I've come back from a maker of car interior parts. Two people there push trim clips into instrument panels by hand, and their wrists are suffering. They want a robotic clipping cell: it takes loose clips, presses them into the panel, and hands the panel back. We'd build each cell to order, about 30 a year across similar moulders. The price has to stay near €160,000.

**The work**
- The panel rests on two end tabs, each 200 mm wide and 1,140 mm apart. It is 390 mm deep and stands 415 mm above the tabs.
- Today it takes two rows of eight clips at 25 mm pitch, through a 3 mm wall on one flank. A row needs up to 200 N.
- Later panels will have clips on other sides, and some single ones.
- Clips come in bulk. Two types run in a shift.
- They want a finished panel every minute, loaded by one operator.

**Loads**
- Robot tooling weighs up to 20 kg, on an ISO 9409-1-40-4-M6 face.
- Their pick-up heads for loose clips weigh up to 6 kg.
- The part holder must carry 300 kg of fixture and panel.

**The site**
- The floor space is 5.6 m long and 3.0 m wide, under ducts at 3.1 m.
- The loading opening must be at least 2.0 m wide and 2.0 m high.
- Cells get moved between halls. The works' truck lifts 3 t, on tines 150 x 60 mm.
- Power is 3 x 400 V fused at 63 A, and we may draw 9 kW. Air is 6 bar.
- The hall reaches 40 °C, with fibre dust.

**Safety**
- Reach distances go by ISO 13857, and anything that senses a person by ISO 13855.
- The operator must never share the space with a moving robot.

**Design reasoning**

**Sixteen clips a minute**

A panel a minute with sixteen clips leaves 3.75 s a clip, loading included. One robot that fetches and sets clips singly would spend the whole minute travelling. I split the job. A small SCARA sorts loose clips into a magazine at 25 mm pitch, and a six-axis arm lifts eight at once and presses a row in one stroke. The SCARA refills while the arm works.

For sorting I weigh bowl feeders against vibrating trays under cameras. A bowl is tooled for one clip, and two types run each shift. So I take two lanes, each with hopper, tray and camera.

The panel could sit in a fixed nest, but then the arm can't reach clips on the loading side. A positioner turns it ±180°.

**Fitting the floor**

The feeder is 905 mm wide. Beside the 2,510 mm loading bay it would make 3.4 m, over the limit, so everything stands in line. The arm's axis is 985 mm from the positioner's and 985 mm from the magazine.

Separate bases would need realigning after every move. One welded skid keeps the three machines in register. Its beams are 5 mm S235, laser-cut and folded, with 8 mm ribs between them. Splices carry the rear beams past the step where the skid narrows. Fork tunnels are 192 x 72 mm inside. Ten hollow levelling screws carry at most about 2.6 kN each on average (2,600 kg x 9.81 / 10), with the floor anchors passing through them. The seats for arm and headstock are milled after welding, so the plates carry 1 to 2 mm to skim.

Eleven servo axes exceed one seven-axis drive unit, and 9 kW exceeds one 6 kVA transformer. That makes two cabinets. Side by side they need 1,450 mm on a skid 1,290 mm wide there, so I stack them. Against fibre dust the shells are gasketed, and the heat sinks of drive and computer stand through the back plate into the fans' air.

**The arm**

Links of 700 mm and 803 mm, with a 150 mm shoulder offset, reach 1,653 mm at the wrist.

- **Axis 2.** At full stretch, 20 kg at 1.65 m is 324 N m. Lower arm, elbow, forearm, wrist and hose gear, estimated at 45, 40, 13, 4 and 8 kg, add about 720. That is 1,040 N m against 1,000 rated and 2,500 peak. Over the magazine, where the arm is folded, it needs about 550.
- **Axis 3** needs about 340 N m of 410.
- **Axes 4 and 5** see 29 N m (20 kg at 149 mm), of 65 and 45.
- **Axis 6** gives 21 N m, so a 20 kg tool may sit 107 mm off centre.
- **Axis 1** is vertical and holds no weight. Pressing puts at most 80 N m on it (200 N x 0.4 m), of 700.

With nothing to spare at full stretch, elbow housing and forearm are A356. Each kilogram saved at 1.25 m takes 12 N m off axis 2. Foot, turret and lower arm are iron. All five are sand-cast: at 30 a year a pattern pays and a die doesn't. Each is cored, with draft and 3 mm of stock on most machined faces.

An emergency stop can put 5,000 N m through the shoulder. Sixteen M8 screws at 87.5 mm radius then take 3.6 kN each. A class 12.9 screw clamped at about 30 kN holds 4.5 kN by friction at 0.15.

A wrist with bevel gears would be slimmer, but the gears would be bought in small lots. The price points me to a toothed belt and two strain-wave units. Axis 4 turns a tube shaft with a 30 mm bore for the wrist cables, so its motor sits beside it and drives through a 20:70 spur pair. The pinion runs in its own needle bearings, inside an eccentric that sets the mesh. The gearhead then supplies only torque.

The shaped covers of arm, SCARA and headstock are printed, since a moulding tool can't be repaid here.

**Holding the panel and pressing the clips**

A beam held only at the headstock would load it with about 2,070 N m (3,000 N x 0.69 m). I add a self-aligning tail bearing. The beam is 200 x 200 x 6 tube and sags about 0.03 mm under 3,000 N. The headstock uses the same hollow reducer as axis 1, and the clamps' air and signals pass through it. Pressing a row puts at most 81 N m on the axis (200 N x 0.405 m), of 350 rated.

A 3 mm plastic wall would bend away from the pegs. A slotted acetal anvil stands behind each row, and the barbs open into the slots. The operator therefore lowers the panel beside the anvils and draws it back 50 mm.

The gripper is a milled aluminium manifold with eight turned acetal pegs, each on its own vacuum passage. Two more at the ends set single clips.

**The hanging feeder**

A SCARA standing on the shelf would take the trays' room, so it hangs from the roof. The farthest magazine hole is 508 mm from its axis, and its arms of 300 and 250 mm reach 550. A 6 kg head weighs 59 N against 300 N rated at the quill. The frame is 80 mm welded tube with 2 mm sheet panels. Behind the hopper's 18 mm slot, a 130 mm tunnel keeps fingers from the SCARA, where ISO 13857 asks 120.

**Keeping the operator apart**

The turning panel sweeps just under 600 mm, which leaves little more than 160 mm to the cell's front face. A light curtain there would want about 610 mm (1,600 mm/s x 0.3 s, plus some 130 mm for the beams' spacing), and so most of the spare length. A bought roll door closes the bay instead. It shuts only while two scanners see the bay empty.

With the door open, the positioner's motor line is cut and a curtain between bay and arm is armed. That curtain is only 372 mm from axis 1, so the arm must hold a monitored standstill during loading. The SCARA, over a metre behind it, keeps working.

The walls are slotted aluminium profile, sawn and screwed, with 8 mm polycarbonate. A 1,137 mm pane grows 1.9 mm more than the aluminium over 40 K, and has 3 mm at each side.

**Leads, assembly and service**

The arm's harness rises through a 50 mm tube in axis 1. The gripper's air and fieldbus run in an outside hose pack, which holds axes 4 and 6 to ±220°. Floor cables run through the skid's ribs, under three screwed hatches.

The skid is welded, machined and painted first, and the positioner goes on it. The arm is built aside and lowered over a round and a diamond pin. Feeder and cabinets follow, then the guard, post by post. On site the skid is levelled and anchored. Fans and brake resistors are changed through a hatch in each cabinet's fan hood.

**Check against the brief**

- **Panel and rows:** eight pegs at 25 mm match both rows, and the nests stand 1,140 mm apart. They give the 200 mm tabs 0.6 mm of play, still to be checked against the moulder's tolerance. Pressing at 200 N is to be tested.
- **Other sides, single clips, two types:** to be tested. Positioner, end pegs and two lanes are there, but new rows need their own anvils, and the pegs are changed by hand with the clip type.
- **A panel a minute:** not shown. The magazine holds only eight clips, so the SCARA must refill it between the rows, and the short layout makes the arm stand still during loading. Door, loading, both rows and the refill have to be added up against 60 s before release, then tested.
- **20 kg tooling:** the flange pattern is met (four M6 on a 40 mm circle). The load is within static ratings at the magazine, but missed by about 4% as a lasting hold at full stretch, where no station lies. With a 20 kg tool the controller therefore keeps the wrist's centre within 1.2 m of axis 2, measured level, however the tool is tilted. That takes about 90 N m off the hold, 59 for the tool (20 kg x 9.81 x 0.3 m) and 31 for forearm and wrist, and leaves about 950 of 1,000. That 5% rests on estimated masses, so the arm's parts must be weighed first, and the 1.2 m shortened if they are heavier.
- **6 kg head:** met as a held load; full speed is to be tested.
- **300 kg:** met as a held load while its centre lies within 119 mm of the axis (350 N m / 2,943 N). Beyond that the fixture needs a counterweight. The beam's top face is already 100 mm out, so a full load on it will usually need one, within the 300 kg.
- **Floor:** met, about 5.06 m with the pendant's lead, 5.51 m while a cabinet door swings, and 2.68 m with the operator's panel.
- **Height:** met. The beacon ends at 2,568 mm, and the upright arm's highest peg can reach about 2,816.
- **Opening:** met, 2,300 mm wide and about 2,240 mm high under the lamps' leads.
- **Truck:** the tines fit, but the lift is missed. The mass, estimated at 2,600 kg, is to be weighed. Its centre lies about 0.9 m out on the tines, where a truck rated 3 t at the usual 0.5 m, with its front axle some 0.45 m behind the load, carries only about 2,100 kg (3,000 x 0.95 / 1.35) and could tip. Each move needs a larger truck, whose plate allows the weighed mass at 0.9 m and whose tines still pass the tunnels, and the floor-standing walls have to come off first.
- **Supply:** 400 V is met, with a 16 A breaker in each cabinet behind the 63 A fuses. The clamps are rated at 6 bar, but the pressure left behind the regulator is to be measured, as is the 9 kW.
- **40 °C and dust:** 40 °C is to be tested, once the heat inside the closed cabinets is worked out. Dust is missed at the fan hoods. Their grilles have no filters, so fibre can settle on the heat sinks and the 500 W brake resistors. The grilles need filter mats, and fans that still cool through them.
- **ISO 13857:** missed at the foot of the floor-standing walls. They leave 300 mm open, and a slot over 180 lets a body through. The scanners stay armed behind them, but a skirt is needed before release. The back wall also leaves about 300 x 550 mm open above the feeder's far edge, and about 930 x 270 mm above its infill. Both need a pane before release. The deck walls' 105 mm gap asks 850 mm to moving parts, which is to be checked.
- **ISO 13855 and separation:** missed under the curtain. They rest on the door, the standstill and the scanners, since the lane beside the skid has no partition and the curtain starts 340 mm above its floor. ISO 13855 allows 300, and someone could crawl under towards the working SCARA. Before release, fixed panels must close the floor under the curtain on both sides of the skid. Stopping times are to be tested.
- **Price:** not costed, so the €160,000 stays open until parts and hours are added up. Sand castings, printed covers, the belt-driven wrist and the shared reducer serve it.

One more weak spot is the service door, which clears only about 450 mm at its lock. With 650 mm of travel instead of 476 it would clear about 625, but track and guide would then overhang the back post by about 400 mm, and their support has to be worked out. The model still has the narrow service door, and it lacks the skirt, the panes at the back wall, the fixed panels under the curtain and the fan hoods' filter mats.

design.py (build123d, millimetres) builds the pieces and their assembly, and ends with product, the parts list, where each made piece names the folder of its shop programs. Its other words: bodies: what moves as one, the first standing still; joins: how the copies of a body hold; joints: a tree, each at 0 in the pose drawn; stops: copies that meet at the end of a range; couples: gears, screws, belts and cables; cables: drawn only; order: each copy with the way it comes from, and how far; show: about six seconds of the product at work; carries: the load of its use; yearly: how many are made in a year; spec: the ratings, loads, sizes and flows of such a product; drives: what moves each axis; tools: tool points with their payload. Part 1 of 8:

FILE: design.py
"""Robotic plastics clipping cell: skid, six-axis arm, positioner, clip feeder with a hanging SCARA, two controllers, guard."""

import contextlib
import functools
import math
from bisect import bisect
from collections import namedtuple
from itertools import accumulate

from build123d import *


def ring(radius, count, start=0.0):
    return [(radius * math.cos(a := math.radians(start + 360 * k / count)), radius * math.sin(a)) for k in range(count)]


def grid(xs, ys):
    return [(x, y) for x in xs for y in ys]


def shifted(spots, dx, dy=0):
    return [(x + dx, y + dy) for x, y in spots]


# ---------------------------------------------------------------- drives
Motor = namedtuple("Motor", "watts flange pilot circle screw plate stack length shaft reach grams")
Gear = namedtuple("Gear", "name flange thick body output height spigot circle screw screws hold out_circle out_screw out_screws grams")
BIG_MOTOR = Motor(2500, 130, 110, 72.5, 8, 12, 190, 300, 22, 45, 11500)
MID_MOTOR = Motor(1300, 100, 80, 57.5, 8, 12, 140, 220, 19, 45, 6200)
SMALL_MOTOR = Motor(400, 60, 50, 35, 5, 7, 75, 125, 12, 24, 1700)
TINY_MOTOR = Motor(200, 42, 30, 23, 3, 5, 66, 104, 8, 20, 750)
HOLLOW_RV = Gear("RV-100C hollow cycloidal reducer 120:1", 250, 25, 200, 176, 72, 8, 114, 10, 8, 12, 70, 12, 9, 19500)
BIG_RV = Gear("RV-100N cycloidal reducer 161:1", 189, 24, 160, 132, 70, 8, 87.5, 8, 16, 10, 52, 12, 12, 13900)  # either ring of screws holds the 5000 N m of an emergency stop by friction
MID_RV = Gear("RV-42N cycloidal reducer 126:1", 159, 22, 130, 106, 62, 8, 72.5, 6, 16, 13, 38, 10, 10, 6300)  # and here its 2060 N m
WAVE_25 = Gear("size 25 strain wave reducer with crossed roller bearing", 107, 10, 85, 67, 36, 3, 48, 5, 8, 10, 21, 6, 8, 1500)
WAVE_20 = Gear("size 20 strain wave reducer with crossed roller bearing", 93, 10, 70, 54, 32, 3, 41, 5, 6, 10, 15, 5, 6, 850)
WAVE_17 = Gear("size 17 strain wave reducer with crossed roller bearing", 78, 8, 62, 57, 30, 3, 35, 4, 6, 5, 24.5, 4, 4, 600)
RV_WALL, HOLLOW_WALL, WAVE_WALL = 30, 60, 10  # from a reducer's seat to its motor's
HOLLOW_OFFSET, CABLE_WAY, GEAR_ROOM, CENTRE_GEAR_RATIO = 110, 60, 32, 6
RV_PILOT, WAVE_PILOT, PILOT_PLAY = 4, 2, 0.04
SOFT_HOLD = 1.5  # diameters of thread that a motor's screw takes in iron or aluminium
DRIVE_SCREWS = {3: (10,), 5: (12, 16, 20), 6: (16, 35), 8: (25, 35), 10: (30, 40), 12: (20, 40)}  # the lengths that are kept in stock
GEAR_BEARING, TUBE_SEAL, SEAL_SEAT = (75, 95, 10), (80, 8), 20  # behind a centre gear: 6815; the seal's diameter and width, and its seat's depth below the gear room
BELT_SLACK, BELT_TAKE_UP = 5, 1  # a belt's motor slides so far in, to pass the belt over a pulley's flange, and so far out to tension it
CENTRE_TUBE, GREASE_PLUG, PORT_THREAD, PLUG_SUNK = (56, 50), (10, 1, 8), 14, 4  # the cables' sleeve, outside and bore; DIN 906 thread, pitch and length
ANGLE_PLUG, PLUG_TURNS = (14, 10, 6), {"axis 5": 180, "axis 6": 90, "scara 2": 0, "scara 3": 180, "scara 4": 180}  # on the 200 W motors: width, height and outlet; the way each one looks
CLINCH_HOLE, BEARING_GRIP, BEARING_PLAY = {5: 6.4, 6: 8.7}, 0.02, 0.02  # the clinch nuts' shanks; an outer ring that is pressed, and one that slides
WASHER = {6: (6.4, 1.6), 8: (8.4, 1.6), 10: (10.5, 2)}  # ISO 7089: bore and thickness
CORD, GROOVE_DEEP, GROOVE_WIDE, SEAL_GROOVE_Z = 2, 1.5, 2.8, -4.2  # O-rings of the grease rooms, squeezed by a quarter
SET_SCREWS, LOCK_HEIGHT = {3: 5, 5: 6, 8: 8}, 12  # their lengths, and where they sit on a motor's shaft
EAR, LUG = 3, 1.2  # thickness of the ears of bought units, and of an earth lug
PULLEY_D, PULLEY_WIDTH, BELT_WIDTH, PULLEY_PITCH_ROUND = 22, 12, 9, 24 * 3  # HTD 3M, 24 teeth

# ---------------------------------------------------------------- six-axis arm
ARM_X, ARM_Z, ARM_HEADING = 1745, 645, 90
ARM_POSE = (-115, -15, 46, 0, 15, 90)
ARM_LIMITS = ((-180, 180), (-95, 155), (-180, 75), (-400, 400), (-120, 120), (-400, 400))  # degrees; kept by the controller and its safety module, without buffer stops
SHOULDER_X, SHOULDER_Z, LOWER_ARM, ELBOW_RISE, FOREARM_REACH, FLANGE_X = 150, 445, 700, 115, 795, 85
STOCK = 3  # on cast faces that are machined
FOOT_R, FOOT_TOP, FOOT_DECK, FOOT_REAR, FOOT_BOX, FOOT_LUG = 215, 160, 134, -378, 135, 32
FOOT_BOLTS, FOOT_DOWELS = [(262, 0), (-130, 226), (-130, -226)], [(-98, 206), (-98, -206)]  # anchor pattern
PIN_HEAD, PIN_SHANK = (10, 18), (6, 9)  # DIN 6321, long: diameter and length
FOOT_VENTS = ring(140, 10, 18)
CONNECTOR_SCREWS, BOARD_POSTS = grid((-108, 108), (22, 122)), grid((-75, 15), (42, 102))  # behind the foot
POWER_SOCKET, SIGNAL_SOCKET, BRAKE_RELEASE, RELEASE_LEAD = (62, 92), (44, 44), (-30, 72), (-18, 72)  # on the connector plate
FOOT_COVER_SCREWS = grid((FOOT_REAR + 6,), (-70, 70)) + grid((-300,), (6 - FOOT_BOX, FOOT_BOX - 6))  # under the connector box
BUS_PLUG, RESOLVER_PLUGS, CELL_HOLDER = (-65, 43), grid(range(-65, 1, 13), (102,)), (-49, 48)  # on the resolver board
CELL_HOLDER_HOLES = shifted([(2.75, 6), (49.25, -6)], *CELL_HOLDER)  # Keystone 2460, for an AA cell
TURRET_R, TURRET_SKIRT, TURRET_SEAT, SHOULDER_SEAT = 170, 170, FOOT_TOP + HOLLOW_RV.height, 22
LOWER_ARM_Y, HUB_FACE, HUB_R, HUB_MOUTH, HUB_GRIP = -165, 50, (128, 100), (84, 62), (25, 20)
LOWER_ARM_ROWS = [(70, -92, 96, -52, 42, 3.5, 0), (140, -78, 104, -52, 45, 3.4, 0), (220, -62, 102, -52, 47, 3.2, 0), (340, -50, 96, -47, 48, 3, 0),
                  (460, -50, 86, -38, 47, 3, 0), (570, -60, 76, -27, 44, 3.2, 0), (640, -68, 70, -22, 41, 3.5, 0)]
CABLE_HOLDERS, HOSE_HOLDER, HOSE_STEM = [(300, 96.5, 0), (480, 82.5, 0)], (LOWER_ARM, 97.5, 12), 152  # their spot faces on the lower arm
ELBOW_SEAT, BARREL_R, BARREL_REAR, BARREL_FRONT, EAR_TOP, CHAMBER_R = 78, 104, 150, 225, 92, 88  # gear chamber of axis 4
MODULE, PINION_TEETH, WHEEL_TEETH, GEARHEAD_RATIO, GEARHEAD_LENGTH = 1.5, 20, 70, 16, 55  # spur stage of axis 4
MESH_CLOSING, ECCENTRIC_THROW, ECCENTRIC_D, ECCENTRIC_HOLES = 0.14, 0.15, 45, 24  # the mesh is set to 0.02 of backlash
GEARHEAD_X, ECCENTRIC_SEAT_X, ECCENTRIC_END_X, PINION_X = 122, 153, 183, 181  # stations along the pinion's axis
NEEDLES, NEEDLE_GRIP = (25, 38, 20), 0.03  # the two NKI 25/20 C3 that carry the pinion: bore, diameter and width; their P7 seat keeps them in place
GEARHEAD_PILOT, GEARHEAD_COLLAR, GEARHEAD_SHAFT, GEARHEAD_KEY = (50, 3), 4, (14, 30), (5, 25)  # diameter and length; the key's width and length
PINION_RISE = MODULE * (PINION_TEETH + WHEEL_TEETH) / 2 - MESH_CLOSING
REAR_BEARING_X, WHEEL_X, WHEEL_WIDTH, FRONT_BEARING_X, SEAL_X, SHAFT_FLANGE_X, FOREARM_X = 160, 184, 18, 232, 257, 270, 290  # stations along the tube shaft
SHAFT_BORE, WHEEL_BORE, KEY_LENGTH, SHIM, END_PLATE_SCREWS = 30, 52, 36, 0.5, ring(20, 4, 45)
CAP_SCREWS, FOREARM_SCREWS, HOOD_SCREWS, HOOD_BOSS = ring(96, 6, 30), ring(58, 6, 30), [(-72, 48), (72, 48)], 20
WRIST_X, WRIST_BELT_SPAN, BELT_SIDE, CABLE_SIDE, FORK_GAP = FOREARM_REACH - FOREARM_X, 150, 66, -60, 41
FOREARM_ROWS = [(-8, -72, 72, -72, 72, 2, 0), (30, -70, 70, -70, 70, 2, 0), (100, -59, 59, -59, 59, 2, 0), (190, -54, 54, -54, 54, 2.1, 0), (255, -57, 60, -54, 54, 2.8, 0),
                (315, -66, 72, -57, 57, 5, 0), (400, -66, 72, -58, 58, 6, 0), (480, -66, 72, -58, 58, 6, 0), (WRIST_X + 58, -66, 72, -58, 58, 6, 0)]
FOREARM_ROOM = [(-60, -36, 36, -36, 36, 2, 0), (24, -36, 36, -36, 36, 2, 0), (60, -48, 48, -48, 48, 2, 0), (100, -51, 51, -51, 51, 2, 0), (190, -46, 46, -46, 46, 2.1, 0),  # the core
                (255, -47, 50, -46, 46, 2.8, 0), (315, -51, 55, -48, 48, 4, 0), (402, -51, 55, -48, 48, 4, 0)]
WRIST_COVER_SCREWS, MOTOR_PLATE_SCREWS = [(312, 0), (430, 37), (430, -37)], grid((-23, 27), (-27, 27))
TILT_R, TILT_REAR, TILT_FRONT, TILT_HALF, TILT_BORE, TILT_CAP = 45, -32, 45, 36, 56, 52
STUB_SCREWS, STUB_SUNK, TILT_CAP_SCREWS = ring(24.5, 4, 45), 2, ring(33, 3, 90)
TOOL_HOLES, TOOL_DOWEL, TOOL_CENTRING = ring(20, 4, 45), [(20, 0)], 25  # ISO 9409-1-40-4-M6
DRESS_BOX, DRESS_SCREWS = (-10, 385, -95, 125, 262, 440), grid((170, 198), (0,))
FOREARM_HOLDER, FOREARM_STEM, PROTECTOR = (290, 0, 64), 48, (138, -62, -135)  # its spot face on the forearm; the ring on the hose, from the gripper
HOSE_END, HOSE_BRACKET, HOSE_CLAMP_LONG, BRACKET_SCREWS = (128, -58), 6, 40, grid((75, 100), (-9, 9))  # the hose pack ends on the gripper's back, in line with axis 6
PEGS, PEG_PITCH, PEG_LENGTH, PEG_SHANK, PEG_THREAD, MANIFOLD = 8, 25, 45, 20, 17, (256, 36, 50)

# ---------------------------------------------------------------- skid
LENGTH, DECK, DECK_THICK, PAD, BEAM_THICK, BEAM_FLANGE, BULKHEAD = 5022, 195, 8, 10, 5, 60, 8
EDGE_BREAK = 0.5  # at 45 degrees, on the cut edges of decks, beams and portal that a hand meets
SKID_FRONT, WING_X, DECK_JOINT, BACK_WALL = 570, 1120, 2202, 3284
OUTRIGGER_Y, NEAR_Y, FAR_Y, REAR_Y = -1080, -920, 772, 645
FRONT_FORKS, REAR_FORK, FORK_Z, FORK = (1855, 2420, 2990), 3520, 80, (200, 80, 4)
FRONT_RIBS, REAR_RIBS = (1520, 2060, 2640), (3820, 4560)
STIFFENER_Y, STIFFENER_THICK, STIFFENER_HIGH, DECK_EARTH = 170, 12, 65, (4284, 545)
DUCTS, DUCT_Z, DUCT_D = (-480, -400, 40, 120), 152, 50  # cable holes in ribs and bulkheads
DECK_HOLES = [(1020, -960), (1020, 660), (1800, -480), (1990, -330), (3400, -530), (3400, 40), (3920, -150), (4750, 140)]
DECK_HATCHES, DECK_HATCH, HATCH_LAP, HATCH_THICK = (1320, 2410, 3050), (240, -540, 180), 20, 4  # over the cable ways in the skid's closed bays
OUTRIGGER_RIB, PAD_REACH, PAD_LONG = 912, 30, 150  # each floor pad lies under a rib and a beam; from the rib's face to its screw
PADS = [(OUTRIGGER_RIB + BULKHEAD + PAD_REACH, OUTRIGGER_Y, FAR_Y), (FRONT_RIBS[0] + BULKHEAD + PAD_REACH, NEAR_Y, FAR_Y), (FRONT_RIBS[2] - PAD_REACH, NEAR_Y, FAR_Y),
        (REAR_RIBS[0] + BULKHEAD + PAD_REACH, -REAR_Y, REAR_Y), (LENGTH - BULKHEAD - PAD_REACH, -REAR_Y, REAR_Y)]  # a pair at each, under these beams
PAD_INSET, ANCHOR_INSET, ANCHOR_HOLE, LEVELLER = 6, 91, 40, (24, 1.5)  # from the beam's web; the deck's hole for drill and socket; thread and pitch
PEDESTAL_D, PEDESTAL_WALL, PEDESTAL_PLATE, PEDESTAL_TOP_D = 450, 10, 25, 590
PEDESTAL_SKIM, PEDESTAL_SEAT = 2, 540  # depth and width of the arm's seat, which is faced after welding

# ---------------------------------------------------------------- positioner
SPIN_X, SPIN_Z, HEAD_SEAT, HEAD_R, HEAD_FOOT, HEAD_COLUMN_Y = 760, 830, -872, 165, 640, -972
FACEPLATE, FACEPLATE_D, BEAM_PLATE, FIXTURE_LENGTH, BEAM_SIZE = 20, 290, 12, 1380, 200
BEAM_BOLTS, TAIL_Y, PILLOW_HIGH, PILLOW_BOLTS = ring(125, 4), 690, 49.2, grid((-68.5, 68.5), (0,))  # UCP208
TAIL_CAP, PEEL_SHIM, TAB_WIDE, BEAM_CABLE_HOLE = 20, 2, 200, (220, 0)
CLIP_ROWS = [(255, 235), (760, 160)]  # along the work and above its tabs
WORK_WALL, FLANK_FOOT, FLANK_TOP = 3, (-195, 120), (-170, 275)  # the moulding's flank that takes the clips
ANVIL, ANVIL_PLATE, ANVIL_SLOT, ANVIL_SCREWS = (240, 30, 25), 8, (10, 15), grid((-108, 108), (0,))  # behind each row: length, height and thickness; the barbs' slots, wide and deep
ANVIL_FOOT, ANVIL_FOOT_SCREWS, ANVIL_SETTING = (-86, 56), grid((-25, 25), (-68, 38)), 4  # across the beam; the slots in which an anvil is set against a master part
NESTS, NEST_HIGH, CLAMP_OFFSET, SHIELD_X = (125, 1265), 70, 67, 27  # two nests and two clamps
HEAD_HOOD_SCREWS = grid((40,), (-140, 140))
HEAD_SKIM, FLANGE_RIM, FLANGE_RECESS, FLANGE_PLAY = 1, 10, 3, 0.2  # the head plate's faces and the beam's pilot are cut after welding
HEAD_WALL = HOLLOW_WALL - 2 * HEAD_SKIM
JOURNAL_FLANGE, JOURNAL_SCREWS = (100, 12), ring(38, 4, 45)
BEAM_VENTS = grid((420, 1115), (60,))  # in the beam's underside

# ---------------------------------------------------------------- guard
PROFILE, SLOT_LIP, SLOT_DEEP, PANE, GUARD_HIGH = 45, 4, 12.5, 8, 2500  # slots and panes to the profile system
PANE_PLAY, PANE_PAD, GAP_GUARD, GAP_SCREWS, CURTAIN_EAR = 3, 50, (215, 1900, 192.5), (400, 1050, 1700), 30
RAILS = (300 + PROFILE / 2, 1275 + PROFILE / 2, GUARD_HIGH - PROFILE / 2)
FRONT_X, DOUBLE_X, CORNER_X, MIDDLE_X, DOOR_POST_X, BACK_X = 22.5, 1185.5, 1792.5, 2549.5, 2981.5, BACK_WALL - PROFILE / 2
NEAR_WALL, WING_WALL, RETURN_Y, HANGER_Y, DOOR_WALL, FAR_WALL = -1287.5, -897.5, -617.5, 355.5, 702.5, 1177.5
INFILL_RAILS, LOW_RAIL, BRACKET, BRACKET_SCREW = (1950, 2160), DECK + 1 + PROFILE / 2, 100, 70
ANCHOR_GRIP, ANCHOR_NECK = 20, 5  # a rail's clamping screw from its end, and the neck that it bears on
LOW_POSTS, LOW_POST_HIGH, LOW_POST_BOLTS = [(SKID_FRONT - PROFILE / 2, -1242), (SKID_FRONT - PROFILE / 2, -1052)], 1318, (BRACKET_SCREW, 135)
DOOR_X, DOOR_Y, DOOR_BOTTOM, DOOR_TOP, DOOR_TRAVEL = 1852.5, 757.5, 215, 2425, 476  # service door in the far wall
DOOR_GUIDE, LOCK_SCREWS, TONGUE_SCREWS, LOCK_SLOT = (28, 18, 3), (1385, 1605), (1610, 1650), 1565  # the channel under it, and its guard lock
PORTAL_DEEP, PORTAL_HIGH, HEADER_HIGH, PORTAL_SCREWS = 100, 2290, 160, (250, 1150, 2050)
PORTAL_SHEET, PORTAL_LIP, PORTAL_SLOT = 3, 25, (20, 40, 1900, 1970)
ROLL_DOOR_X, ROLL_BAR, ROLL_TRAVEL, ROLL_SILL = 56, (22, 50), 2285, 10  # the roll door in the portal
SCANNER, REFLECTOR_X = (40, 110), 418  # on the skid's front plate, and opposite the reset barrier
BAY_SCANNER, BAY_SCANNER_DUCT = (1300, 690, 295), (1375, 680)  # on the deck's far edge, before the light curtain
BAY_STOP_X, BAY_STOP_EARS = 650, 48  # on the far wall's middle rail, inside the loading bay
OPERATOR_PANEL, OPERATOR_ARMS, OPERATOR_STANDOFF = (10, 700, 1360, 1775), (100, 620), 90  # outside the far wall
CURTAIN_X, CURTAIN_Z, CURTAIN_BRACKETS = 165, (340, 2180), (375, 2095)
SIGN, SIGN_SCREW_X, AIR_PANEL = (2968, 3280, 2350, 2498), 2990, (-920, -560, 1135, 1530)

# ---------------------------------------------------------------- SCARA
SCARA_X, SCARA_TOP, SCARA_ARMS, SCARA_POSE, SCARA_STROKE = 3230, 1594, (300, 250), (-35, 65, 60, 0), 180  # both arms swing under the feeder's lintels
SCARA_COLUMN, SCARA_PLATE, INNER_ARM_THICK, LIFT_GAP, LIFT_SUNK, MOTOR_FLOOR = 152, 16, 42, 45, 9, 5
ROLL_MOTOR_X, LIFT_MOTOR_X, NUT_PULLEY_D, QUILL_D, QUILL_LENGTH, QUILL_LEAD = 88.5, 159, 44, 16, 365, 16
PICKER_LENGTH, PICKER_D, MOTOR_RING, NUT_LENGTH = 80, 34, 3, 31
SCARA_COVER, COVER_ROOF, SCARA_HANGER, SCARA_MOUNT = 170, 3.2, 200, 12
GLAND_X, GLAND_HOLE, SCARA_LEADS, LEAD_LOOP = 130, 32.4, ring(4.2, 3), 370  # the outer arm's leads go through the inner arm, hang in a loop below both, and enter the cover on the elbow's axis
SCARA_BOLTS, COLUMN_SCREWS, NUT_SCREWS = ring(85, 4, 45), ring(66, 4, 15), ring(28, 4, 45)
LIFT_POSTS, SCARA_COVER_SCREWS, BELT_GUARD_SCREWS = grid((140, 212), (-36, 36)), grid((30, 115), (-46, 46)), grid((170,), (-37, 37))

# ---------------------------------------------------------------- feeder
TUBE, TUBE_WALL, SKIN, FEEDER_Y, FEEDER_SPAN = 80, 3, 2, 37.5, 821
TOWER_X, GATE_X, HOOD_X, WALL_X, SHELF_X, TOWER_SPAN = 2620, 2830, 2992, 3525, 4220, 238
SILL_Z, SHELF_Z, SHELF_THICK, LEDGE_Z, LINTEL_Z, ROOF_Z, ROOF_THICK, FEEDER_FOOT = 285, 790, 8, 860, 1575, 1900, 5, 8
WINDOW_X, LANE, TRAY_X, HOPPER_X, PLC_X, BIN, BIN_Z = 3185, 270, 3071, 3805, 3880, (3130, 3575, 4000, 190, 130), 945  # two lanes of hopper and tray
RIVET_NUT, SHELF_DUCTS, SHELF_DUCT_D, AIR_HOLE, SHELF_EARTH, WALL_EARTH, ROOF_DUCT, OUTLET_Z = (9, 12), (3400, 3720), 90, (3620, -10), (3620, 110), (0, 860), 3420, 1382
MAGAZINE_X, MAGAZINE_THICK, CLIP_POCKET, GANTRY_HIGH, GANTRY_HALF = 2730, 10, 8.5, 300, 372
SHROUD, SHROUD_SCREWS, BIN_LIP = (-350, 425, 1090), grid((-310, 385), (820, 1065)), 14  # the dark plate behind the hoppers
CHUTE_HIGH, GATE_SLOT, TUNNEL, CHUTE_GAP = 40, 18, 130, 6  # ISO 13857 asks 120 behind a slot of 20, and the chute is covered for longer than that; the gap round it in the wall
KEEL, KEEL_Y, KEEL_DEEP, KEEL_TIP, KEEL_SHORT, BIN_SCREW_XS, BIN_SCREW_Y = 3, 73, 60, 20, 50, (-190, 170), 56  # the carrier that is welded under each hopper, from the drive's middle

# ---------------------------------------------------------------- cabinets; each is drawn from its front, near, lower corner
CABINET_X, CABINET_Y, CABINET_DEEP, CABINET_WIDE, CABINET_HIGH, PLINTH, PLATE = 4965, -225, 425, 725, 910, 45, 3
FAN_HOOD = [(-425, 880), (-585, 880), (-585, 463), (-670, 402), (-670, 30)]
RECESS, STRIP_WIDE, DOOR_Z, HINGE_Z, HANDLE, TRAY_DEEP = 20, 195, (200, 900), (330, 755), (255, 515), LENGTH - CABINET_X
PLINTH_BOLTS, STRIP_SCREWS, FAN_HOOD_SCREWS = grid((-60, -365), (17, CABINET_WIDE - 17)), grid((100,), (212, 866)), grid((120, 605), (848,))
HOLDER_SCREWS, CABINET_DUCT, BACK_PLATE, GROMMET, GROMMET_D = grid((-90, -40), (660,)), (-215, 365), 6, (90, 180), 63
MAINS_ENTRY, CABINET_EARTHS, DOOR_EARTH, TONGUE, LATCH_PLAY = (-90, 90), grid((560, 610, 660), (250,)), (600, 330), 50, 0.05
TONGUE_RAMP = (10, 3.5)  # long and deep, across the tongue's leading corner
TIE_LONG, TIE_HIGH, TIE_ARCH = 150, 140, 100
HATCH, HATCH_SCREWS, HOOD_EARTH = (-560, -450, 400, 800), grid((-505,), (385, 815)), (-505, 345)  # in the fan hood's far side
HOOD_SEAM, PLINTH_HEEL, GRILLE_SLOT = 605, 241, 8
MULLION, GASKET, GASKET_SQUEEZE = (184, 222), (12, 6), 2  # between the strip's window and the door's; the door's foam gasket, wide and thick
DRIVE_SINK, COMPUTER_SINK, SINK_DEEP, UNIT_FEET = (340, 170), (270, 100), 70, 15  # heat sinks that stand through the back into the fan hood; the air gap under transformer and resistor
BREAKER_Y, RESISTOR = 275, (362, 520)
# Each lead that passes a cabinet's wall: its diameter, and its place in the seal
LOWER_LEADS = dict(arm=(18, 0, 0), resolvers=(10, 0, 20), positioner=(12, 22, 0), supply=(14, 23, -22), stop=(7, -17, -4), bus=(6, 12, 22), earth=(5, -22, 23))
UPPER_LEADS = {"stop": (7, -28, -4), "bus": (6, 21, 22), "scara 1": (8, 8, -25), "scara 2": (6, 0, -25), "scara 3": (6, -8, -25), "scara 4": (6, -16, -25)}
LINK_LEADS = dict(feed=(20, 8, 4), earth=(8, 0, 29))
HOOD_LEADS = {"primary": (12, 0, 0), "secondary": (12, -12, 12), "resistor": (6, 12, -10), "fan 1": (4, -15, -8), "fan 2": (4, -6, -14), "earth": (5, 5, -20)}

# ---------------------------------------------------------------- materials and finishes
STEEL, SHEET, IRON, ALU, CAST_ALU = "mild steel S235", "steel DC01", "cast iron", "aluminium 6061-T6", "aluminium A356"
GREY, DARK_GREY, CABINET_GREY, LIGHT_GREY = "#7b7c79 paint", "#5f615e paint", "#a09e98 paint", "#b4b5af paint"
WHITE, ARM_WHITE, BLACK, ANODISED = "#e4e5e3 paint", "#dcddd8 paint", "#252627 paint", "aluminium"
BLACK_PLASTIC, WHITE_PLASTIC = "#2a2b2c plastic", "#dcddd8 plastic"

# ISO 261 coarse pitches, tap drills and ISO 273 medium clearance holes
PITCH = {3: 0.5, 4: 0.7, 5: 0.8, 6: 1.0, 8: 1.25, 10: 1.5, 12: 1.75, 16: 2.0}
TAP_DRILL = {3: 2.5, 4: 3.3, 5: 4.2, 6: 5.0, 8: 6.8, 10: 8.5, 12: 10.2, 16: 14.0}
CLEAR = {3: 3.4, 4: 4.5, 5: 5.5, 6: 6.6, 8: 9.0, 10: 11.0, 12: 13.5, 16: 17.5}
CAP_HEAD = {3: (5.5, 2.5), 4: (7, 3), 5: (8.5, 4), 6: (10, 5), 8: (13, 6), 10: (16, 8), 12: (18, 10), 16: (24, 14)}  # ISO 4762: head, key
BUTTON_HEAD = {3: (5.7, 1.65, 2), 4: (7.6, 2.2, 2.5), 5: (9.5, 2.75, 3), 6: (10.5, 3.3, 4), 8: (14, 4.4, 5)}  # ISO 7380: head, height, key

X, Y, Z = Vector(1, 0, 0), Vector(0, 1, 0), Vector(0, 0, 1)
CUT = Mode.SUBTRACT

# ---------------------------------------------------------------- the list of pieces
PIECES, FEATURES, _drawing = {}, {}, []


def listed(title, entry):
    """Enters a piece in the list. The holes and seats that its function draws are kept for the shop."""
    def enter(draw):
        @functools.cache
        def make():
            _drawing.append(FEATURES.setdefault(title, []))
            shape = draw()
            threads = [dict(male=False, d=f["tap"], pitch=f["pitch"], **{"from": f["at"], "to": f["at"] + f["along"] * f["thread"]}) for f in _drawing.pop() if "tap" in f]
            if threads and "bought" in entry:
                entry["threads"] = entry.get("threads", []) + threads
            return shape
        PIECES[title], make.title, make.__doc__ = entry, title, draw.__doc__
        return make
    return enter


def made(title, material, finish, **more):
    return listed(title, dict(folder=title.lower().replace(" ", "_"), material=material, finish=finish, **more))


def bought(title, sold_as, finish, grams, material="steel", **more):
    return listed(title, dict(bought=sold_as, finish=finish, grams=grams, material=material, **more))


# ---------------------------------------------------------------- features
def facing(normal, x=0, y=0, z=0):
    """A plane through x, y, z that looks along an axis. Its own x is X, or Y where it looks along X."""
    return Plane((x, y, z), x_dir=Y if abs(normal.X) > 0.9 else X, z_dir=normal)


CENTRE = [(0, 0)]


def block(x0, x1, y0, y1, z0, z1, r=0, about=Axis.Z, mode=Mode.ADD):
    """A box between two corners, with the edges along one axis rounded (None: all edges)."""
    with BuildPart(mode=Mode.PRIVATE) as box:
        with Locations(((x0 + x1) / 2, (y0 + y1) / 2, (z0 + z1) / 2)):
            Box(abs(x1 - x0), abs(y1 - y0), abs(z1 - z0))
        if r:
            fillet(box.edges().filter_by(about) if about else box.edges(), r)
    add(box.part, mode=mode)


def outline(corners):
    """A flat face through corners (x, y), or (x, y, radius) where the corner is rounded."""
    face = Face(Wire.make_polygon([c[:2] for c in corners]))
    for x, y, r in (c for c in corners if len(c) > 2):
        face = face.fillet_2d(r, [min(face.vertices(), key=lambda v: math.hypot(v.X - x, v.Y - y))])
    return face if face.normal_at().Z > 0 else -face


def hull(*circles):
    """The face that a string would span round circles (x, y, radius), given anticlockwise."""
    normals = [math.atan2(b[1] - a[1], b[0] - a[0]) - math.acos((a[2] - b[2]) / math.dist(a[:2], b[:2])) for a, b in zip(circles, circles[1:] + circles[:1])]
    rim, edges = lambda c, a: (c[0] + c[2] * math.cos(a), c[1] + c[2] * math.sin(a)), []
    for k, c in enumerate(circles):
        start, end = normals[k - 1], normals[k]
        edges.append(Edge.make_three_point_arc(rim(c, start), rim(c, start + (end - start) % math.tau / 2), rim(c, end)))
        edges.append(Edge.make_line(rim(c, end), rim(circles[(k + 1) % len(circles)], end)))
    return Face(Wire(edges))


def prism(sketch, plane, height, draft=0, mode=Mode.ADD):
    """Extrudes a face, or a list of corners, from a plane along its normal."""
    extrude(plane * (outline(sketch) if isinstance(sketch, list) else sketch), height, dir=plane.z_dir, taper=draft, mode=mode)


def turned(corners, plane=Plane.XY, mode=Mode.ADD):
    """Revolves corners (radius, height) about the plane's normal."""
    revolve(plane * (Plane.XZ * outline(corners)), Axis(plane.origin, plane.z_dir), mode=mode)


def rods(plane, spots, d, height, mode=Mode.ADD):
    """Cylinders that stand on a plane; a negative height goes into it."""
    add([Solid.make_cylinder(d / 2, abs(height), plane.shift_origin(plane.from_local_coords(s)).offset(min(height, 0))) for s in spots], mode=mode)


def pierced(plane, spots, d, depth):
    """Holes that come with the blank: laser-cut, printed or bought."""
    rods(plane, spots, d, -depth, CUT)


def note(plane, spots, **feature):
    _drawing[-1] += [dict(feature, at=plane.from_local_coords(s), along=-plane.z_dir) for s in spots]


def drilled(plane, spots, d, depth, through=True, ream=False):
    rods(plane, spots, d, -depth, CUT)
    note(plane, spots, kind="hole", d=d, depth=depth, through=through, ream=ream)


def tapped(plane, spots, size, depth, through=False, under=0, fine=None):
    """Threads at their major diameter. A blind one has three pitches of drilled hole under it, or more. fine: the pitch, if it isn't coarse."""
    pitch, drill = (fine, size - fine) if fine else (PITCH[size], TAP_DRILL[size])
    under = 0 if through else max(under, 3 * pitch)
    rods(plane, spots, size, -depth, CUT)
    if under:
        rods(plane, spots, drill, -depth - under, CUT)
    note(plane, spots, kind="hole", d=drill, depth=depth + under, through=through, tap=size, pitch=pitch, thread=depth)


def milled(plane, d, height, spots=CENTRE, fit=False, lead=0):
    """A round face, seat or bore, cleared from the plane upward. lead: the chamfer at its mouth."""
    rods(plane, spots, d, height, CUT)
    for s in spots if lead else ():
        turned([(0, -lead), (d / 2, -lead), (d / 2 + lead, 0), (0, 0)], plane.shift_origin(plane.from_local_coords(s)).offset(height), CUT)
    note(plane, spots, kind="round", d=d, height=height, fit=fit, lead=lead)


def pocket(plane, spots, length, width, r, height):
    """A rectangle with round corners, cleared from the plane upward."""
    for x, y in spots:
        prism([(x + a * length / 2, y + b * width / 2, r) for a, b in ((-1, -1), (1, -1), (1, 1), (-1, 1))], plane, height, mode=CUT)
    note(plane, spots, kind="pocket", length=length, width=width, r=r, height=height, x=plane.x_dir)


def window(plane, x0, x1, y0, y1, depth, r=3):
    """A laser-cut or printed opening."""
    prism([(x0, y0, r), (x1, y0, r), (x1, y1, r), (x0, y1, r)], plane.offset(-depth), depth, mode=CUT)


def folded(line, t, plane, length):
    """Sheet whose outer face follows the line, with the metal on its left. The inner radius of every bend is t."""
    points = [Vector(p) for p in line]
    ways = [(b - a).normalized() for a, b in zip(points, points[1:])]
    left = [Z.cross(w) for w in ways]
    near, far = [line[0]], [tuple(points[0] + left[0] * t)[:2]]
    for k, p in enumerate(points[1:-1]):
        inward = ways[k].cross(ways[k + 1]).Z > 0
        near.append((p.X, p.Y, 2 * t if inward else t))
        far.append((*tuple(p + (left[k] + left[k + 1]) * (t / (1 + left[k].dot(left[k + 1]))))[:2], t if inward else 2 * t))
    prism(near + [line[-1], tuple(points[-1] + left[-1] * t)[:2]] + far[::-1], plane, length)
    middle = [(Vector(a[:2]) + Vector(b[:2])) / 2 for a, b in zip(near + [line[-1]], far + [tuple(points[-1] + left[-1] * t)])]
    note(plane, CENTRE, kind="fold", middle=[plane.from_local_coords(p) for p in middle], thick=t, across=plane.z_dir * length)


def free_edges(piece, t, length):
    """The long edges in which the two outer flanges of a folded piece end."""
    return [edge for face in piece.faces() if math.isclose(face.area, t * length, rel_tol=1e-6) for edge in face.edges().sort_by(SortBy.LENGTH)[-2:]]


def broken(piece, edges):
    """Breaks cut edges of a sheet piece."""
    note(Plane.XY, CENTRE, kind="blank", shape=piece.part, edges=edges)
    chamfer(edges, EDGE_BREAK)


def tube(width, height, wall, length):
    """Hollow section along Z from 0."""
    with BuildSketch(mode=Mode.PRIVATE) as cut:
        RectangleRounded(width, height, 2 * wall)
        RectangleRounded(width - 2 * wall, height - 2 * wall, wall, mode=CUT)
    extrude(cut.sketch, length)
    note(Plane.XY, CENTRE, kind="stock", section=dict(type="box", w=width, h=height, wall=wall, r=2 * wall), length=length)


def pipe(d, wall, length):
    turned([(d / 2 - wall, 0), (d / 2, 0), (d / 2, length), (d / 2 - wall, length)])
    note(Plane.XY, CENTRE, kind="stock", section=dict(type="tube", d=d, wall=wall), length=length)


def lathed(corners, plane=Plane.XY):
    """A blank that is turned to these corners (radius, height)."""
    turned(corners, plane)
    note(plane, CENTRE, kind="profile", corners=corners)


# ---------------------------------------------------------------- sculpted bodies
def section(x, y0, y1, z0, z1, n, mid, slope, side):
    """The outline across X at x: y0 to y1 wide at height mid, z0 to z1 high. n: 2 an ellipse, 3 full, 6 nearly square; (above, below) if they differ. Both halves lean in from mid by slope, the draft."""
    y, half, edges = (y0 + y1) / 2, (y1 - y0) / 2, []
    for high, power in zip((z1 - mid, z0 - mid), n if isinstance(n, tuple) else (n, n)):
        if abs(high) < 1e-6:
            edges.append(Edge.make_line((x, y1, mid), (x, y0, mid)))
            continue
        lean = min(slope * abs(high), 0.6 * half)
        turns = [k * math.pi / 400 for k in range(401)]
        rise = [abs(math.sin(t)) ** (2 / power) if 0 < k < 400 else 0 for k, t in enumerate(turns)]
        fine = [Vector(x, y + (half - lean * r) * math.copysign(abs(math.cos(t)) ** (2 / power), math.cos(t)), mid + high * r) for t, r in zip(turns, rise)]
        run = [0, *accumulate((b - a).length for a, b in zip(fine, fine[1:]))]
        spots = [(bisect(run, s := run[-1] * k / 12) - 1, s) for k in range(1, 12)]
        points = [fine[0], *(fine[i] + (fine[i + 1] - fine[i]) * ((s - run[i]) / (run[i + 1] - run[i])) for i, s in spots), fine[-1]]
        ways = [Vector(0, -lean, way * high).normalized() * (run[-1] / 12) for way in (1, -1)]
        edges.append(Edge.make_spline(points, ways, parameters=list(range(13)), scale=False))
    return Wire([edges[side < 0], Edge.make_line((x, y0, mid), (x, y1, mid))] if side else edges)


def rounded(s, depth, how):
    """Rows that close the end s over depth: a "dome", a barrel about "y" or "z" (which narrows at its tip, for draft), or "flat" with an edge of that radius."""
    x, y0, y1, z0, z1, n, mid = s
    y, out = (y0 + y1) / 2, []
    for f in (0.12, 0.2, 0.3, 0.4, 0.5, 0.6, 0.7, 0.8, 0.87, 0.93, 0.97, 0.99, 1):
        fy, fz = {"dome": (f, f), "y": (1, f), "z": (f, 1 - (1 - f) ** 4 * 1.3), "flat": (1, 1)}[how]
        edge = abs(depth) * (1 - f) * (how == "flat")
        out.append((x + depth * (1 - math.sqrt(1 - f * f)), y + (y0 - y) * fy + edge, y + (y1 - y) * fy - edge, mid + (z0 - mid) * fz + edge, mid + (z1 - mid) * fz - edge, n, mid))
    return out


def even(rows):
    """Rows at even steps, on curves that pass through the given ones and never overshoot them: a loft through uneven sections bulges."""
    flat = [(*r[:5], *(r[5] if isinstance(r[5], tuple) else (r[5], r[5])), r[6]) for r in rows]
    steps = [math.hypot(b[0] - a[0], max(abs(v - u) for u, v in zip(a[1:5], b[1:5]))) for a, b in zip(flat, flat[1:])]
    rates = [[(v - u) / h for u, v in zip(a, b)] for a, b, h in zip(flat, flat[1:], steps)]
    slopes = [rates[0], *([2 * p * q / (p + q) if p * q > 0 else 0 for p, q in zip(a, b)] for a, b in zip(rates, rates[1:])), rates[-1]]
    out, count = [], min(max(round(sum(steps) / 15), 20), 40)
    for i in range(count):
        s, k = i * sum(steps) / (count - 1), 0
        while k < len(steps) - 1 and s > steps[k]:
            s, k = s - steps[k], k + 1
        t, h = s / steps[k], steps[k]
        r = [(1 + 2 * t) * (1 - t) ** 2 * a + t * (1 - t) ** 2 * h * p + t * t * (3 - 2 * t) * b + t * t * (t - 1) * h * q for a, b, p, q in zip(flat[k], flat[k + 1], slopes[k], slopes[k + 1])]
        out.append((*r[:5], (r[5], r[6]), r[7]))
    return out


def laid(rows, wall, start, end, past):
    rows = [(*r[:5], r[5] if len(r) > 5 else 2.5, r[6] if len(r) > 6 else (r[3] + r[4]) / 2) for r in rows]
    if wall:
        slope = lambda k, i: (rows[min(k + 1, len(rows) - 1)][i] - rows[max(k - 1, 0)][i]) / (rows[min(k + 1, len(rows) - 1)][0] - rows[max(k - 1, 0)][0])
        rows = [(r[0], *(r[i] + wall * math.hypot(1, slope(k, i)) * (1 if i % 2 else -1) for i in range(1, 5)), *r[5:]) for k, r in enumerate(rows)]
    for way, how in ((1, start), (-1, end)):
        first, rest = (rows[0], rows[1:]) if way > 0 else (rows[-1], rows[-2::-1])
        first = (first[0] + way * (wall if how else -past * bool(wall)), *first[1:])
        rows = ((rounded(first, way * max(how[0] - wall, 1), how[1]) if how else [first]) + rest)[::way]
    return even(rows)


def body(rows, wall=0.0, start=None, end=None, side=0, past=1.0, draft=1.5, at=Plane.XY):
    """A smooth solid along X through rows (x, y0, y1, z0, z1, n, mid); n and mid may be left off; mid = z0 (a flat bottom) is for solid bodies with square or dome ends only.
    start, end: (depth, "dome", "y", "z" or "flat") closes that end inside the first or last x, round or with an edge radius, and the next row lies further in than depth; None cuts it square and leaves it open.
    With wall: the room inside, which runs past an open end. side: 1 or -1 gives only what lies above or below mid; a room then reaches 1 past it, so that a half shell is the one less the other. at: where X, Y and Z lie."""
    rows = [(*r[:6], r[6] - side * bool(wall)) for r in laid(rows, wall, start, end, past)]
    near = [(rows[max(k - 1, 0)], rows[min(k + 1, len(rows) - 1)]) for k in range(len(rows))]
    steep = [min(math.hypot(1, max(abs(b[1] - a[1]), abs(b[2] - a[2])) / (b[0] - a[0])), 4) for a, b in near]
    return Solid.make_loft([at * section(*r, math.tan(math.radians(draft)) * s, side) for r, s in zip(rows, steep)])


# ---------------------------------------------------------------- screws
def screw_piece(standard, title, size, length, head, key):
    @listed(f"{title} M{size}x{length}", dict(bought=f"{standard} M{size}x{length}"))
    def make_screw():
        with BuildPart() as screw:
            turned([(0, -length), (size / 2 - 0.4, -length), (size / 2, 0.4 - length), (size / 2, 0), *head, (0, head[-1][1])])
            with BuildSketch(Plane.XY.offset(head[-1][1])):
                RegularPolygon(key / 2, 6, major_radius=False)
            extrude(amount=-head[-1][1] / 2, mode=CUT)
        return screw.part
    make_screw.length = length
    return make_screw


@functools.cache
def cap(size, length):
    d, key = CAP_HEAD[size]
    return screw_piece("ISO4762", "Cap screw", size, length, [(d / 2, 0), (d / 2, 0.9 * size), (d / 2 - 0.1 * size, size)], key)


@functools.cache
def button(size, length):
    d, high, key = BUTTON_HEAD[size]
    return screw_piece("ISO7380", "Button screw", size, length, [(d / 2, 0), (d / 2, 0.15 * high), (0.4 * d, 0.65 * high), (0.62 * key, high)], key)


# ---------------------------------------------------------------- placing, and the order of assembly
PLACES, BODIES, JOINS, JOINTS, COUPLES, DRIVES, STOPS, ORDER = {}, {"cell": []}, [], [], [], [], [], []
SOCKETS, EARTH, _benches = {}, {}, [ORDER]


def step(names, way, travel, **more):
    _benches[-1].append({"put": names, "from": way, "travel": travel, **more})


def steer(names, *path):
    """A step of several moves, given from the place outward."""
    _benches[-1].append(dict(put=[names] if isinstance(names, str) else names, path=list(path)))


@contextlib.contextmanager
def aside(name):
    """What is put inside this block is built on a bench of its own, to be fitted later as one."""
    _benches.append([])
    yield
    ORDER.append(dict(group=name, steps=_benches.pop()))

class Frame:
    """A place in the cell, and the body that it belongs to."""

    def __init__(self, place, body="cell"):
        self.place, self.body = place, body

    def on(self, local=Location(), body=None):
        return Frame(self.place * (local.location if isinstance(local, Plane) else local), body or self.body)

    def at(self, *point):
        return (self.place * Pos(*point)).position

    def way(self, direction):
        return self.at(*direction) - self.place.position

    def lay(self, make, local=Location()):
        """Places a copy and gives its name."""
        PLACES.setdefault(make.title, []).append(self.on(local).place)
        BODIES.setdefault(self.body, []).append(name := f"{make.title}-{len(PLACES[make.title])}")
        return name

    def put(self, make, local=Location(), way=Z, travel=300, **joined):
        """Places a copy as the next step. weld=[...], press=[...] and so on name what it is joined to."""
        step([name := self.lay(make, local)], self.way(way), travel)
        JOINS.extend([name, other, how] for how, others in joined.items() for other in others)
        return name

    def fit(self, names, way=Z, travel=300, **more):
        """Fits a group, or the parts of a bought unit, as one."""
        step(["@" + names] if isinstance(names, str) else names, self.way(way), travel, **more)

    def screw(self, make, plane, spots, sideways=0, sunk=0):
        """Screws whose heads bear on the plane, sunk so deep in a recess. sideways: each is brought in from so far beside, where something stands over it."""
        names, lift = [self.lay(make, plane.location * Pos(*s)) for s in spots], self.way(plane.z_dir) * (make.length + sunk + 2)
        if sideways:
            for name, s in zip(names, spots):
                steer(name, lift, self.on(plane).way(Vector(*s).normalized()) * sideways)
        else:
            step(names, lift.normalized(), lift.length)
        return names

    def hinge(self, name, plane, angle=0, limits=None, **more):
        """A joint about the plane's normal, drawn at angle. Gives the frame of the body that it moves."""
        seat = self.on(plane)
        JOINTS.append(dict(name=name, type="hinge", on=self.body, moves=name, at=seat.at(0, 0, 0), axis=seat.way(Z), **more))
        if limits:
            JOINTS[-1]["range"] = [end - angle for end in limits]
        return seat.on(Rot(0, 0, angle) * plane.location.inverse() * Pos(plane.origin), name)

    def slide(self, name, plane, limits, **more):
        seat = self.on(plane)
        JOINTS.append(dict(name=name, type="slide", on=self.body, moves=name, at=seat.at(0, 0, 0), axis=seat.way(Z), range=list(limits), **more))
        return self.on(body=name)


CELL = Frame(Location())


def copies(make):
    return [make().moved(place) for place in PLACES[make.title]]


# ================================================================ drives: bought servo motors, reducers and bearings, to catalogue sizes
# Screws on reducers, motors and shafts are class 12.9; they and all set screws go in with thread locker.
def set_screw(size, length):
    @listed(f"Set screw M{size}", dict(bought=f"ISO4026 M{size}x{length}"))
    def make_screw():
        with BuildPart() as screw:
            turned([(0, -length), (size / 2 - 0.5, -length), (size / 2, 0.5 - length), (size / 2, 0), (0, 0)])
            with BuildSketch():
                RegularPolygon(size / 4, 6, major_radius=False)
            extrude(amount=-0.4 * length, mode=CUT)
        return screw.part
    return make_screw


def o_ring(bore, cord):
    @listed(f"O-ring {bore}x{cord}", dict(bought=f"ORING {bore}x{cord}"))
    def make_ring():
        with BuildPart() as seal:
            Torus((bore + cord) / 2, cord / 2)
        return seal.part
    return make_ring


def hex_nut(size, across, high):
    @listed(f"Nut M{size}", dict(bought=f"ISO4032 M{size}"))
    def make_hex_nut():
        with BuildPart() as nut:
            with BuildSketch():
                RegularPolygon(across / 2, 6, major_radius=False)
                Circle(size / 2, mode=CUT)
            extrude(amount=high)
        return nut.part
    return make_hex_nut


def grommet(d, thick, blind=False):
    """For a hole in a plate that lies from z = 0 up."""
    @bought(f"{'Blind grommet' if blind else 'Grommet'} {d}x{thick}", f"rubber {'blind ' * blind}grommet for a {d} hole in {thick} mm plate", "black rubber", round(d * (thick + 6) / 60), "rubber EPDM")
    def make_lining():
        r, eye, lip = d / 2, 0 if blind else d / 2 - 3, d / 2 + (1.5 if d > 20 else 0.6)
        with BuildPart() as lining:
            turned([(eye, -2), (lip, -2), (lip, 0), (r, 0), (r, thick), (lip, thick), (lip, thick + 2), (eye, thick + 2)])
        return lining.part
    return make_lining


make_set_screw = {size: set_screw(size, length) for size, length in SET_SCREWS.items()}
make_o_ring = {4: o_ring(4, 1)} | {bore: o_ring(bore, CORD) for bore in (*(m.pilot + 4 for m in (BIG_MOTOR, MID_MOTOR)), *(g.body - 3 for g in (HOLLOW_RV, BIG_RV, MID_RV)))}
make_nut = {5: hex_nut(5, 8, 4.7), 10: hex_nut(10, 16, 8.4)}
make_grommet = {size: grommet(*size) for size in ((16, 2), (32, 6), (50, 8), (60, 5), (90, 8), (40, 2, True), (40, 8, True), (90, 3, True))}


def line_holes(frame, spots, *size, way=Z):
    for spot in spots:
        frame.put(make_grommet[size], Pos(*spot), way, 20)


def lock_hole(shaft, outer, height):
    """The thread for a set screw that bears on a motor shaft's flat."""
    tapped(facing(X, outer / 2, z=height), CENTRE, 3 if shaft < 16 else 5, outer / 2 - 0.4 * shaft, through=True)


def lock(frame, size, radius, height):
    frame.on(facing(X, radius + SET_SCREWS[size], z=height)).put(make_set_screw[size], travel=30)


def fit_on_flat(spin, make, shaft):
    """Slides a gear onto a motor's shaft; the flat carries the torque, and a set screw keeps it there."""
    name = spin.put(make, travel=60)
    lock(spin, 3 if shaft < 16 else 5, 0.4 * shaft, LOCK_HEIGHT)
    return name


def motor_holes(m):
    return ring(m.circle, 4, 45)


def case_holes(g):
    return ring(g.circle, g.screws, 180 / g.screws if g.screws % 8 == 0 else 0)


def output_holes(g):
    return ring(g.out_circle, g.out_screws, 22.5 if g.out_screws == 4 else 0)


def flatted(d, z0, z1, mode=Mode.ADD):
    """A shaft with a flat, or the bore for one."""
    with BuildSketch(mode=Mode.PRIVATE) as cut:
        Circle(d / 2)
        with Locations((0.9 * d, 0)):
            Rectangle(d, d, mode=CUT)
    prism(cut.sketch, Plane.XY.offset(z0), z1 - z0, mode=mode)


def square_flange(m, z0, z1, turn=0):
    with BuildSketch(mode=Mode.PRIVATE) as plate:
        Rectangle(m.flange, m.flange, rotation=turn)
        Circle(m.circle + 0.92 * m.screw, mode=Mode.INTERSECT)
    prism(plate.sketch, Plane.XY.offset(z0), z1 - z0)


def octagon(across, z0, z1):
    with BuildSketch(mode=Mode.PRIVATE) as cut:
        RegularPolygon(across / 2, 8, major_radius=False, rotation=22.5)
    prism(cut.sketch, Plane.XY.offset(z0), z1 - z0)


def groove(r, wide, z, high):
    return [(r, z), (r + wide, z), (r + wide, z + high), (r, z + high)]


def servo(m, finish):
    """The parts of a housed servo motor. Its flange lies on z = 0 and its shaft points up."""
    sold_as, f, r = f"AC servo motor {m.watts} W 400 V with 24 V brake and resolver", m.flange, m.shaft / 2
    race, wide, across = 0.26 * f, 0.11 * f, f - 2 - 2 * (f > 100)
    rear, spare = -m.stack, m.length - m.stack

    @bought(f"Stator {m.watts}", sold_as, finish, 0.52 * m.grams)
    def make_stator():
        with BuildPart() as stator:
            square_flange(m, -m.plate, 0)
            octagon(across, rear, -m.plate)
            rods(Plane.XY, CENTRE, m.pilot - PILOT_PLAY, 2.5)
            turned([(0, 3), (r + 0.5, 3), (r + 0.5, -2), (race, -2), (race, -2 - wide), (0.29 * f, -2 - wide), (0.29 * f, rear + wide), (race, rear + wide), (race, rear), (0, rear)], mode=CUT)
            pierced(Plane.XY, motor_holes(m), CLEAR[m.screw], m.plate)
            if m.pilot + 4 in make_o_ring:
                turned(groove(m.pilot / 2 + 3 - GROOVE_WIDE / 2, GROOVE_WIDE, -GROOVE_DEEP, GROOVE_DEEP), mode=CUT)
        return stator.part

    @bought(f"Rotor {m.watts}", sold_as, "steel", 0.2 * m.grams)
    def make_rotor():
        with BuildPart() as rotor:
            turned([(0, 4), (r, 4), (r, -2.2 - wide), (r + 2, -2.2 - wide), (r + 2, -6 - wide), (0.29 * f - 0.6, -6 - wide), (0.29 * f - 0.6, rear + wide + 4),
                    (r + 2, rear + wide + 4), (r + 2, rear + wide + 0.2), (r, rear + wide + 0.2), (r, rear - 0.76 * spare), (0, rear - 0.76 * spare)])
            flatted(m.shaft, 4, m.reach)
        return rotor.part

    @bought(f"Motor bearing {m.watts}", sold_as, "steel", 0.015 * m.grams)
    def make_bearing():
        with BuildPart() as bearing:
            turned([(r + 0.02, 0), (race, 0), (race, wide), (r + 0.02, wide)])
        return bearing.part

    @bought(f"Brake {m.watts}", sold_as, "blackened steel", 0.15 * m.grams)
    def make_brake():
        with BuildPart() as brake:  # coil body, armature and friction disc
            turned([(r + 0.2, 0), (0.38 * f, 0), (0.38 * f, -0.12 * spare), (0.33 * f, -0.12 * spare), (0.33 * f, -0.18 * spare), (0.38 * f, -0.18 * spare), (0.38 * f, -0.5 * spare), (r + 0.2, -0.5 * spare)], Plane.XY.offset(rear))
        return brake.part

    @bought(f"Resolver {m.watts}", sold_as, "copper", 0.03 * m.grams)
    def make_resolver():
        with BuildPart() as resolver:  # brushless, one pole pair, six leads: 4 to 7 V rms at 10 kHz into 100 ohm, ratio 0.5
            turned([(r + 0.3, -0.5 * spare), (0.27 * f, -0.5 * spare), (0.27 * f, -0.6 * spare), (0.22 * f, -0.6 * spare), (0.22 * f, -0.76 * spare), (r + 0.3, -0.76 * spare)], Plane.XY.offset(rear))
        return resolver.part

    @bought(f"Motor cap {m.watts}", sold_as, finish, 0.07 * m.grams, "aluminium")
    def make_cap():
        with BuildPart() as end:
            turned([(0.42 * f, 0), (across / 2, 0), (across / 2, 0.1 * spare - spare, 0.07 * f), (0.2 * f, 0.1 * spare - spare), (0.2 * f, -spare), (0.13 * f, -spare),
                    (0.13 * f, 0.06 * spare - spare), (0, 0.06 * spare - spare), (0, 0.15 * spare - spare), (0.42 * f, 0.15 * spare - spare)], Plane.XY.offset(rear))
            block(0.1 * f, 0.14 * f, -0.02 * f, 0.02 * f, -m.length, 0.07 * spare - m.length)  # the key of its socket
        return end.part

    @bought(f"Angle plug {m.watts}", sold_as, BLACK_PLASTIC, 0.01 * m.grams, "PBT-GF30")
    def make_plug():
        """Lies flat on the motor's end, where a cover leaves no room for a straight one. Its lead leaves along X."""
        across, high, outlet = ANGLE_PLUG
        with BuildPart() as plug:
            block(-across, outlet, -across / 2, across / 2, -high, 0, 2)
            rods(Plane.XY, CENTRE, 0.18 * f, 0.05 * spare)
        return plug.part

    def lay(seat, joint):
        """Places the motor on a seat and gives its copies, stator and rotor first, and the rotor's frame."""
        spin, SOCKETS[joint] = seat.hinge(joint + " rotor", Plane.XY), seat.on(Pos(0, 0, -m.length))
        parts = [seat.lay(make_stator), spin.lay(make_rotor), seat.lay(make_bearing, Pos(0, 0, -2 - wide)), seat.lay(make_bearing, Pos(0, 0, rear)),
                 seat.lay(make_brake), seat.lay(make_resolver), seat.lay(make_cap)]
        if joint in PLUG_TURNS:
            parts.append((end := SOCKETS[joint].on(Rot(0, 0, PLUG_TURNS[joint]))).lay(make_plug))
            SOCKETS[joint] = end.on(facing(-X, ANGLE_PLUG[2], z=-ANGLE_PLUG[1] / 2))
        return parts, spin

    return namedtuple("Servo", "size stator rotor bearing brake resolver cap plug lay")(m, make_stator, make_rotor, make_bearing, make_brake, make_resolver, make_cap, make_plug, lay)


big_servo, mid_servo = servo(BIG_MOTOR, ARM_WHITE), servo(MID_MOTOR, LIGHT_GREY)
small_servo, tiny_servo = servo(SMALL_MOTOR, BLACK), servo(TINY_MOTOR, BLACK)


def reducer(g, title, finish):
    """Case and output of a reducer. The case's flange lies on z = 0 and the output looks up. Its teeth, cranks and main bearings are inside."""
    hollow, pilot = g is HOLLOW_RV, RV_PILOT if g.height > 50 else WAVE_PILOT
    r, low, rib = g.output / 2, 0.25 * g.height, 0.012 * g.flange
    top = g.height - pilot - 2

    @bought(f"{title} case", g.name, finish, 0.45 * g.grams)
    def make_case():
        with BuildPart() as case:
            nose = [(CABLE_WAY / 2 + 12.03 if hollow else 0.2 * g.output + 0.5, -g.spigot)]
            turned([*nose, ((g.body - PILOT_PLAY) / 2 - 0.5, -g.spigot), ((g.body - PILOT_PLAY) / 2, 0.5 - g.spigot), ((g.body - PILOT_PLAY) / 2, 0), (g.flange / 2, 0), (g.flange / 2, g.thick),
                    ((g.body - PILOT_PLAY) / 2, g.thick), ((g.body - PILOT_PLAY) / 2, top), (r + 0.03, top), (r + 0.03, top - low + 0.05), (r + rib + 0.1, top - low + 0.05),
                    (r + rib + 0.1, low - 0.05), (r + 0.03, low - 0.05), (r + 0.03, 1), (nose[0][0], 1)])
            pierced(Plane.XY.offset(g.thick), case_holes(g), CLEAR[g.screw], g.thick)
            if g.body - 3 in make_o_ring:
                turned(groove(g.body / 2 - GROOVE_DEEP, GROOVE_DEEP, SEAL_GROOVE_Z - GROOVE_WIDE / 2, GROOVE_WIDE), mode=CUT)
        return case.part

    @bought(f"{title} output", g.name, "steel", 0.52 * g.grams)
    def make_output():
        with BuildPart() as output:
            eye = [(CABLE_WAY / 2 + 3, g.height), (CABLE_WAY / 2 + 3, 1.5)] if hollow else [(0, g.height), (0, 0.6 * g.height), (0.2 * g.output + 0.5, 0.6 * g.height), (0.2 * g.output + 0.5, 1.5)]
            turned([(r, 1.5), (r, low), (r + rib, low), (r + rib, top - low), (r, top - low), (r, g.height - 0.5), (r - 0.5, g.height), *eye])
            tapped(Plane.XY.offset(g.height), output_holes(g), g.out_screw, 1.8 * g.out_screw)
        return output.part

    return namedtuple("Reducer", "size case output")(g, make_case, make_output)


hollow_rv, big_rv, mid_rv = reducer(HOLLOW_RV, "Hollow reducer", DARK_GREY), reducer(BIG_RV, "Shoulder reducer", ARM_WHITE), reducer(MID_RV, "Elbow reducer", ARM_WHITE)
wave_25, wave_20, wave_17 = reducer(WAVE_25, "Wave 25", "steel"), reducer(WAVE_20, "Wave 20", "steel"), reducer(WAVE_17, "Wave 17", "steel")


@bought("Centre gear", HOLLOW_RV.name, "steel", 2200)
def make_centre_gear():
    """Takes the drive from a motor beside the hollow reducer's cable way. Its nose runs in the reducer, and its rear hub in a bearing in the housing."""
    eye, rim, hub, end = CABLE_WAY / 2 + 3, HOLLOW_OFFSET - 16, GEAR_BEARING[0] / 2 + 0.005, -GEAR_ROOM - GEAR_BEARING[2]
    with BuildPart() as gear:
        turned([(eye, 1.2), (eye, end), (hub - 0.5, end), (hub, end + 0.5), (hub, -GEAR_ROOM), (hub + 3, -GEAR_ROOM), (hub + 3, 2 - GEAR_ROOM), (rim, 2 - GEAR_ROOM), (rim, -12), (eye + 9, -12), (eye + 9, 1.2)])
    return gear.part


@bought("Centre tube", HOLLOW_RV.name, "steel", 600)
def make_centre_tube():
    """Sits in the output, and keeps the cables off the centre gear, which turns twenty times as fast."""
    (outer, bore), seat, top = CENTRE_TUBE, CABLE_WAY / 2 + 3, HOLLOW_RV.height
    with BuildPart() as sleeve:
        turned([(bore / 2, -HEAD_WALL, 1), (outer / 2 - 1, -HEAD_WALL), (outer / 2, 3 - HEAD_WALL), (outer / 2, top - 20), (seat, top - 20), (seat, top), (bore / 2, top, 2)])
    return sleeve.part


@bought("Grease plug", "taper plug DIN 906 M10 x 1", "zinc steel", 4, threads=[{"male": True, "d": GREASE_PLUG[0], "pitch": GREASE_PLUG[1], "from": [0, 0, 0], "to": [0, 0, -GREASE_PLUG[2]]}])
def make_grease_plug():
    d, _, length = GREASE_PLUG
    with BuildPart() as plug:
        turned([(0, -length), (d / 2 - 0.5, -length), (d / 2, 0.5 - length), (d / 2, 0), (0, 0)])
        with BuildSketch():
            RegularPolygon(d / 4, 6, major_radius=False)
        extrude(amount=-length / 2, mode=CUT)
    return plug.part


def radial(plane, angle, outer, inner):
    """The mouth and the length of a port that runs in toward the plane's origin."""
    return Plane(plane.location * Rot(0, 0, angle) * facing(X, outer).location), outer - inner


def grease_ports(ports):
    """An inlet and an outlet: the gear room is filled through one, after mounting, until grease leaves the other."""
    for mouth, length in ports:
        tapped(mouth, CENTRE, GREASE_PLUG[0], PORT_THREAD, under=length - PORT_THREAD, fine=GREASE_PLUG[1])


def plug_ports(frame, ports):
    for mouth, _ in ports:
        frame.on(mouth).put(make_grease_plug, Pos(0, 0, -PLUG_SUNK), travel=PORT_THREAD)
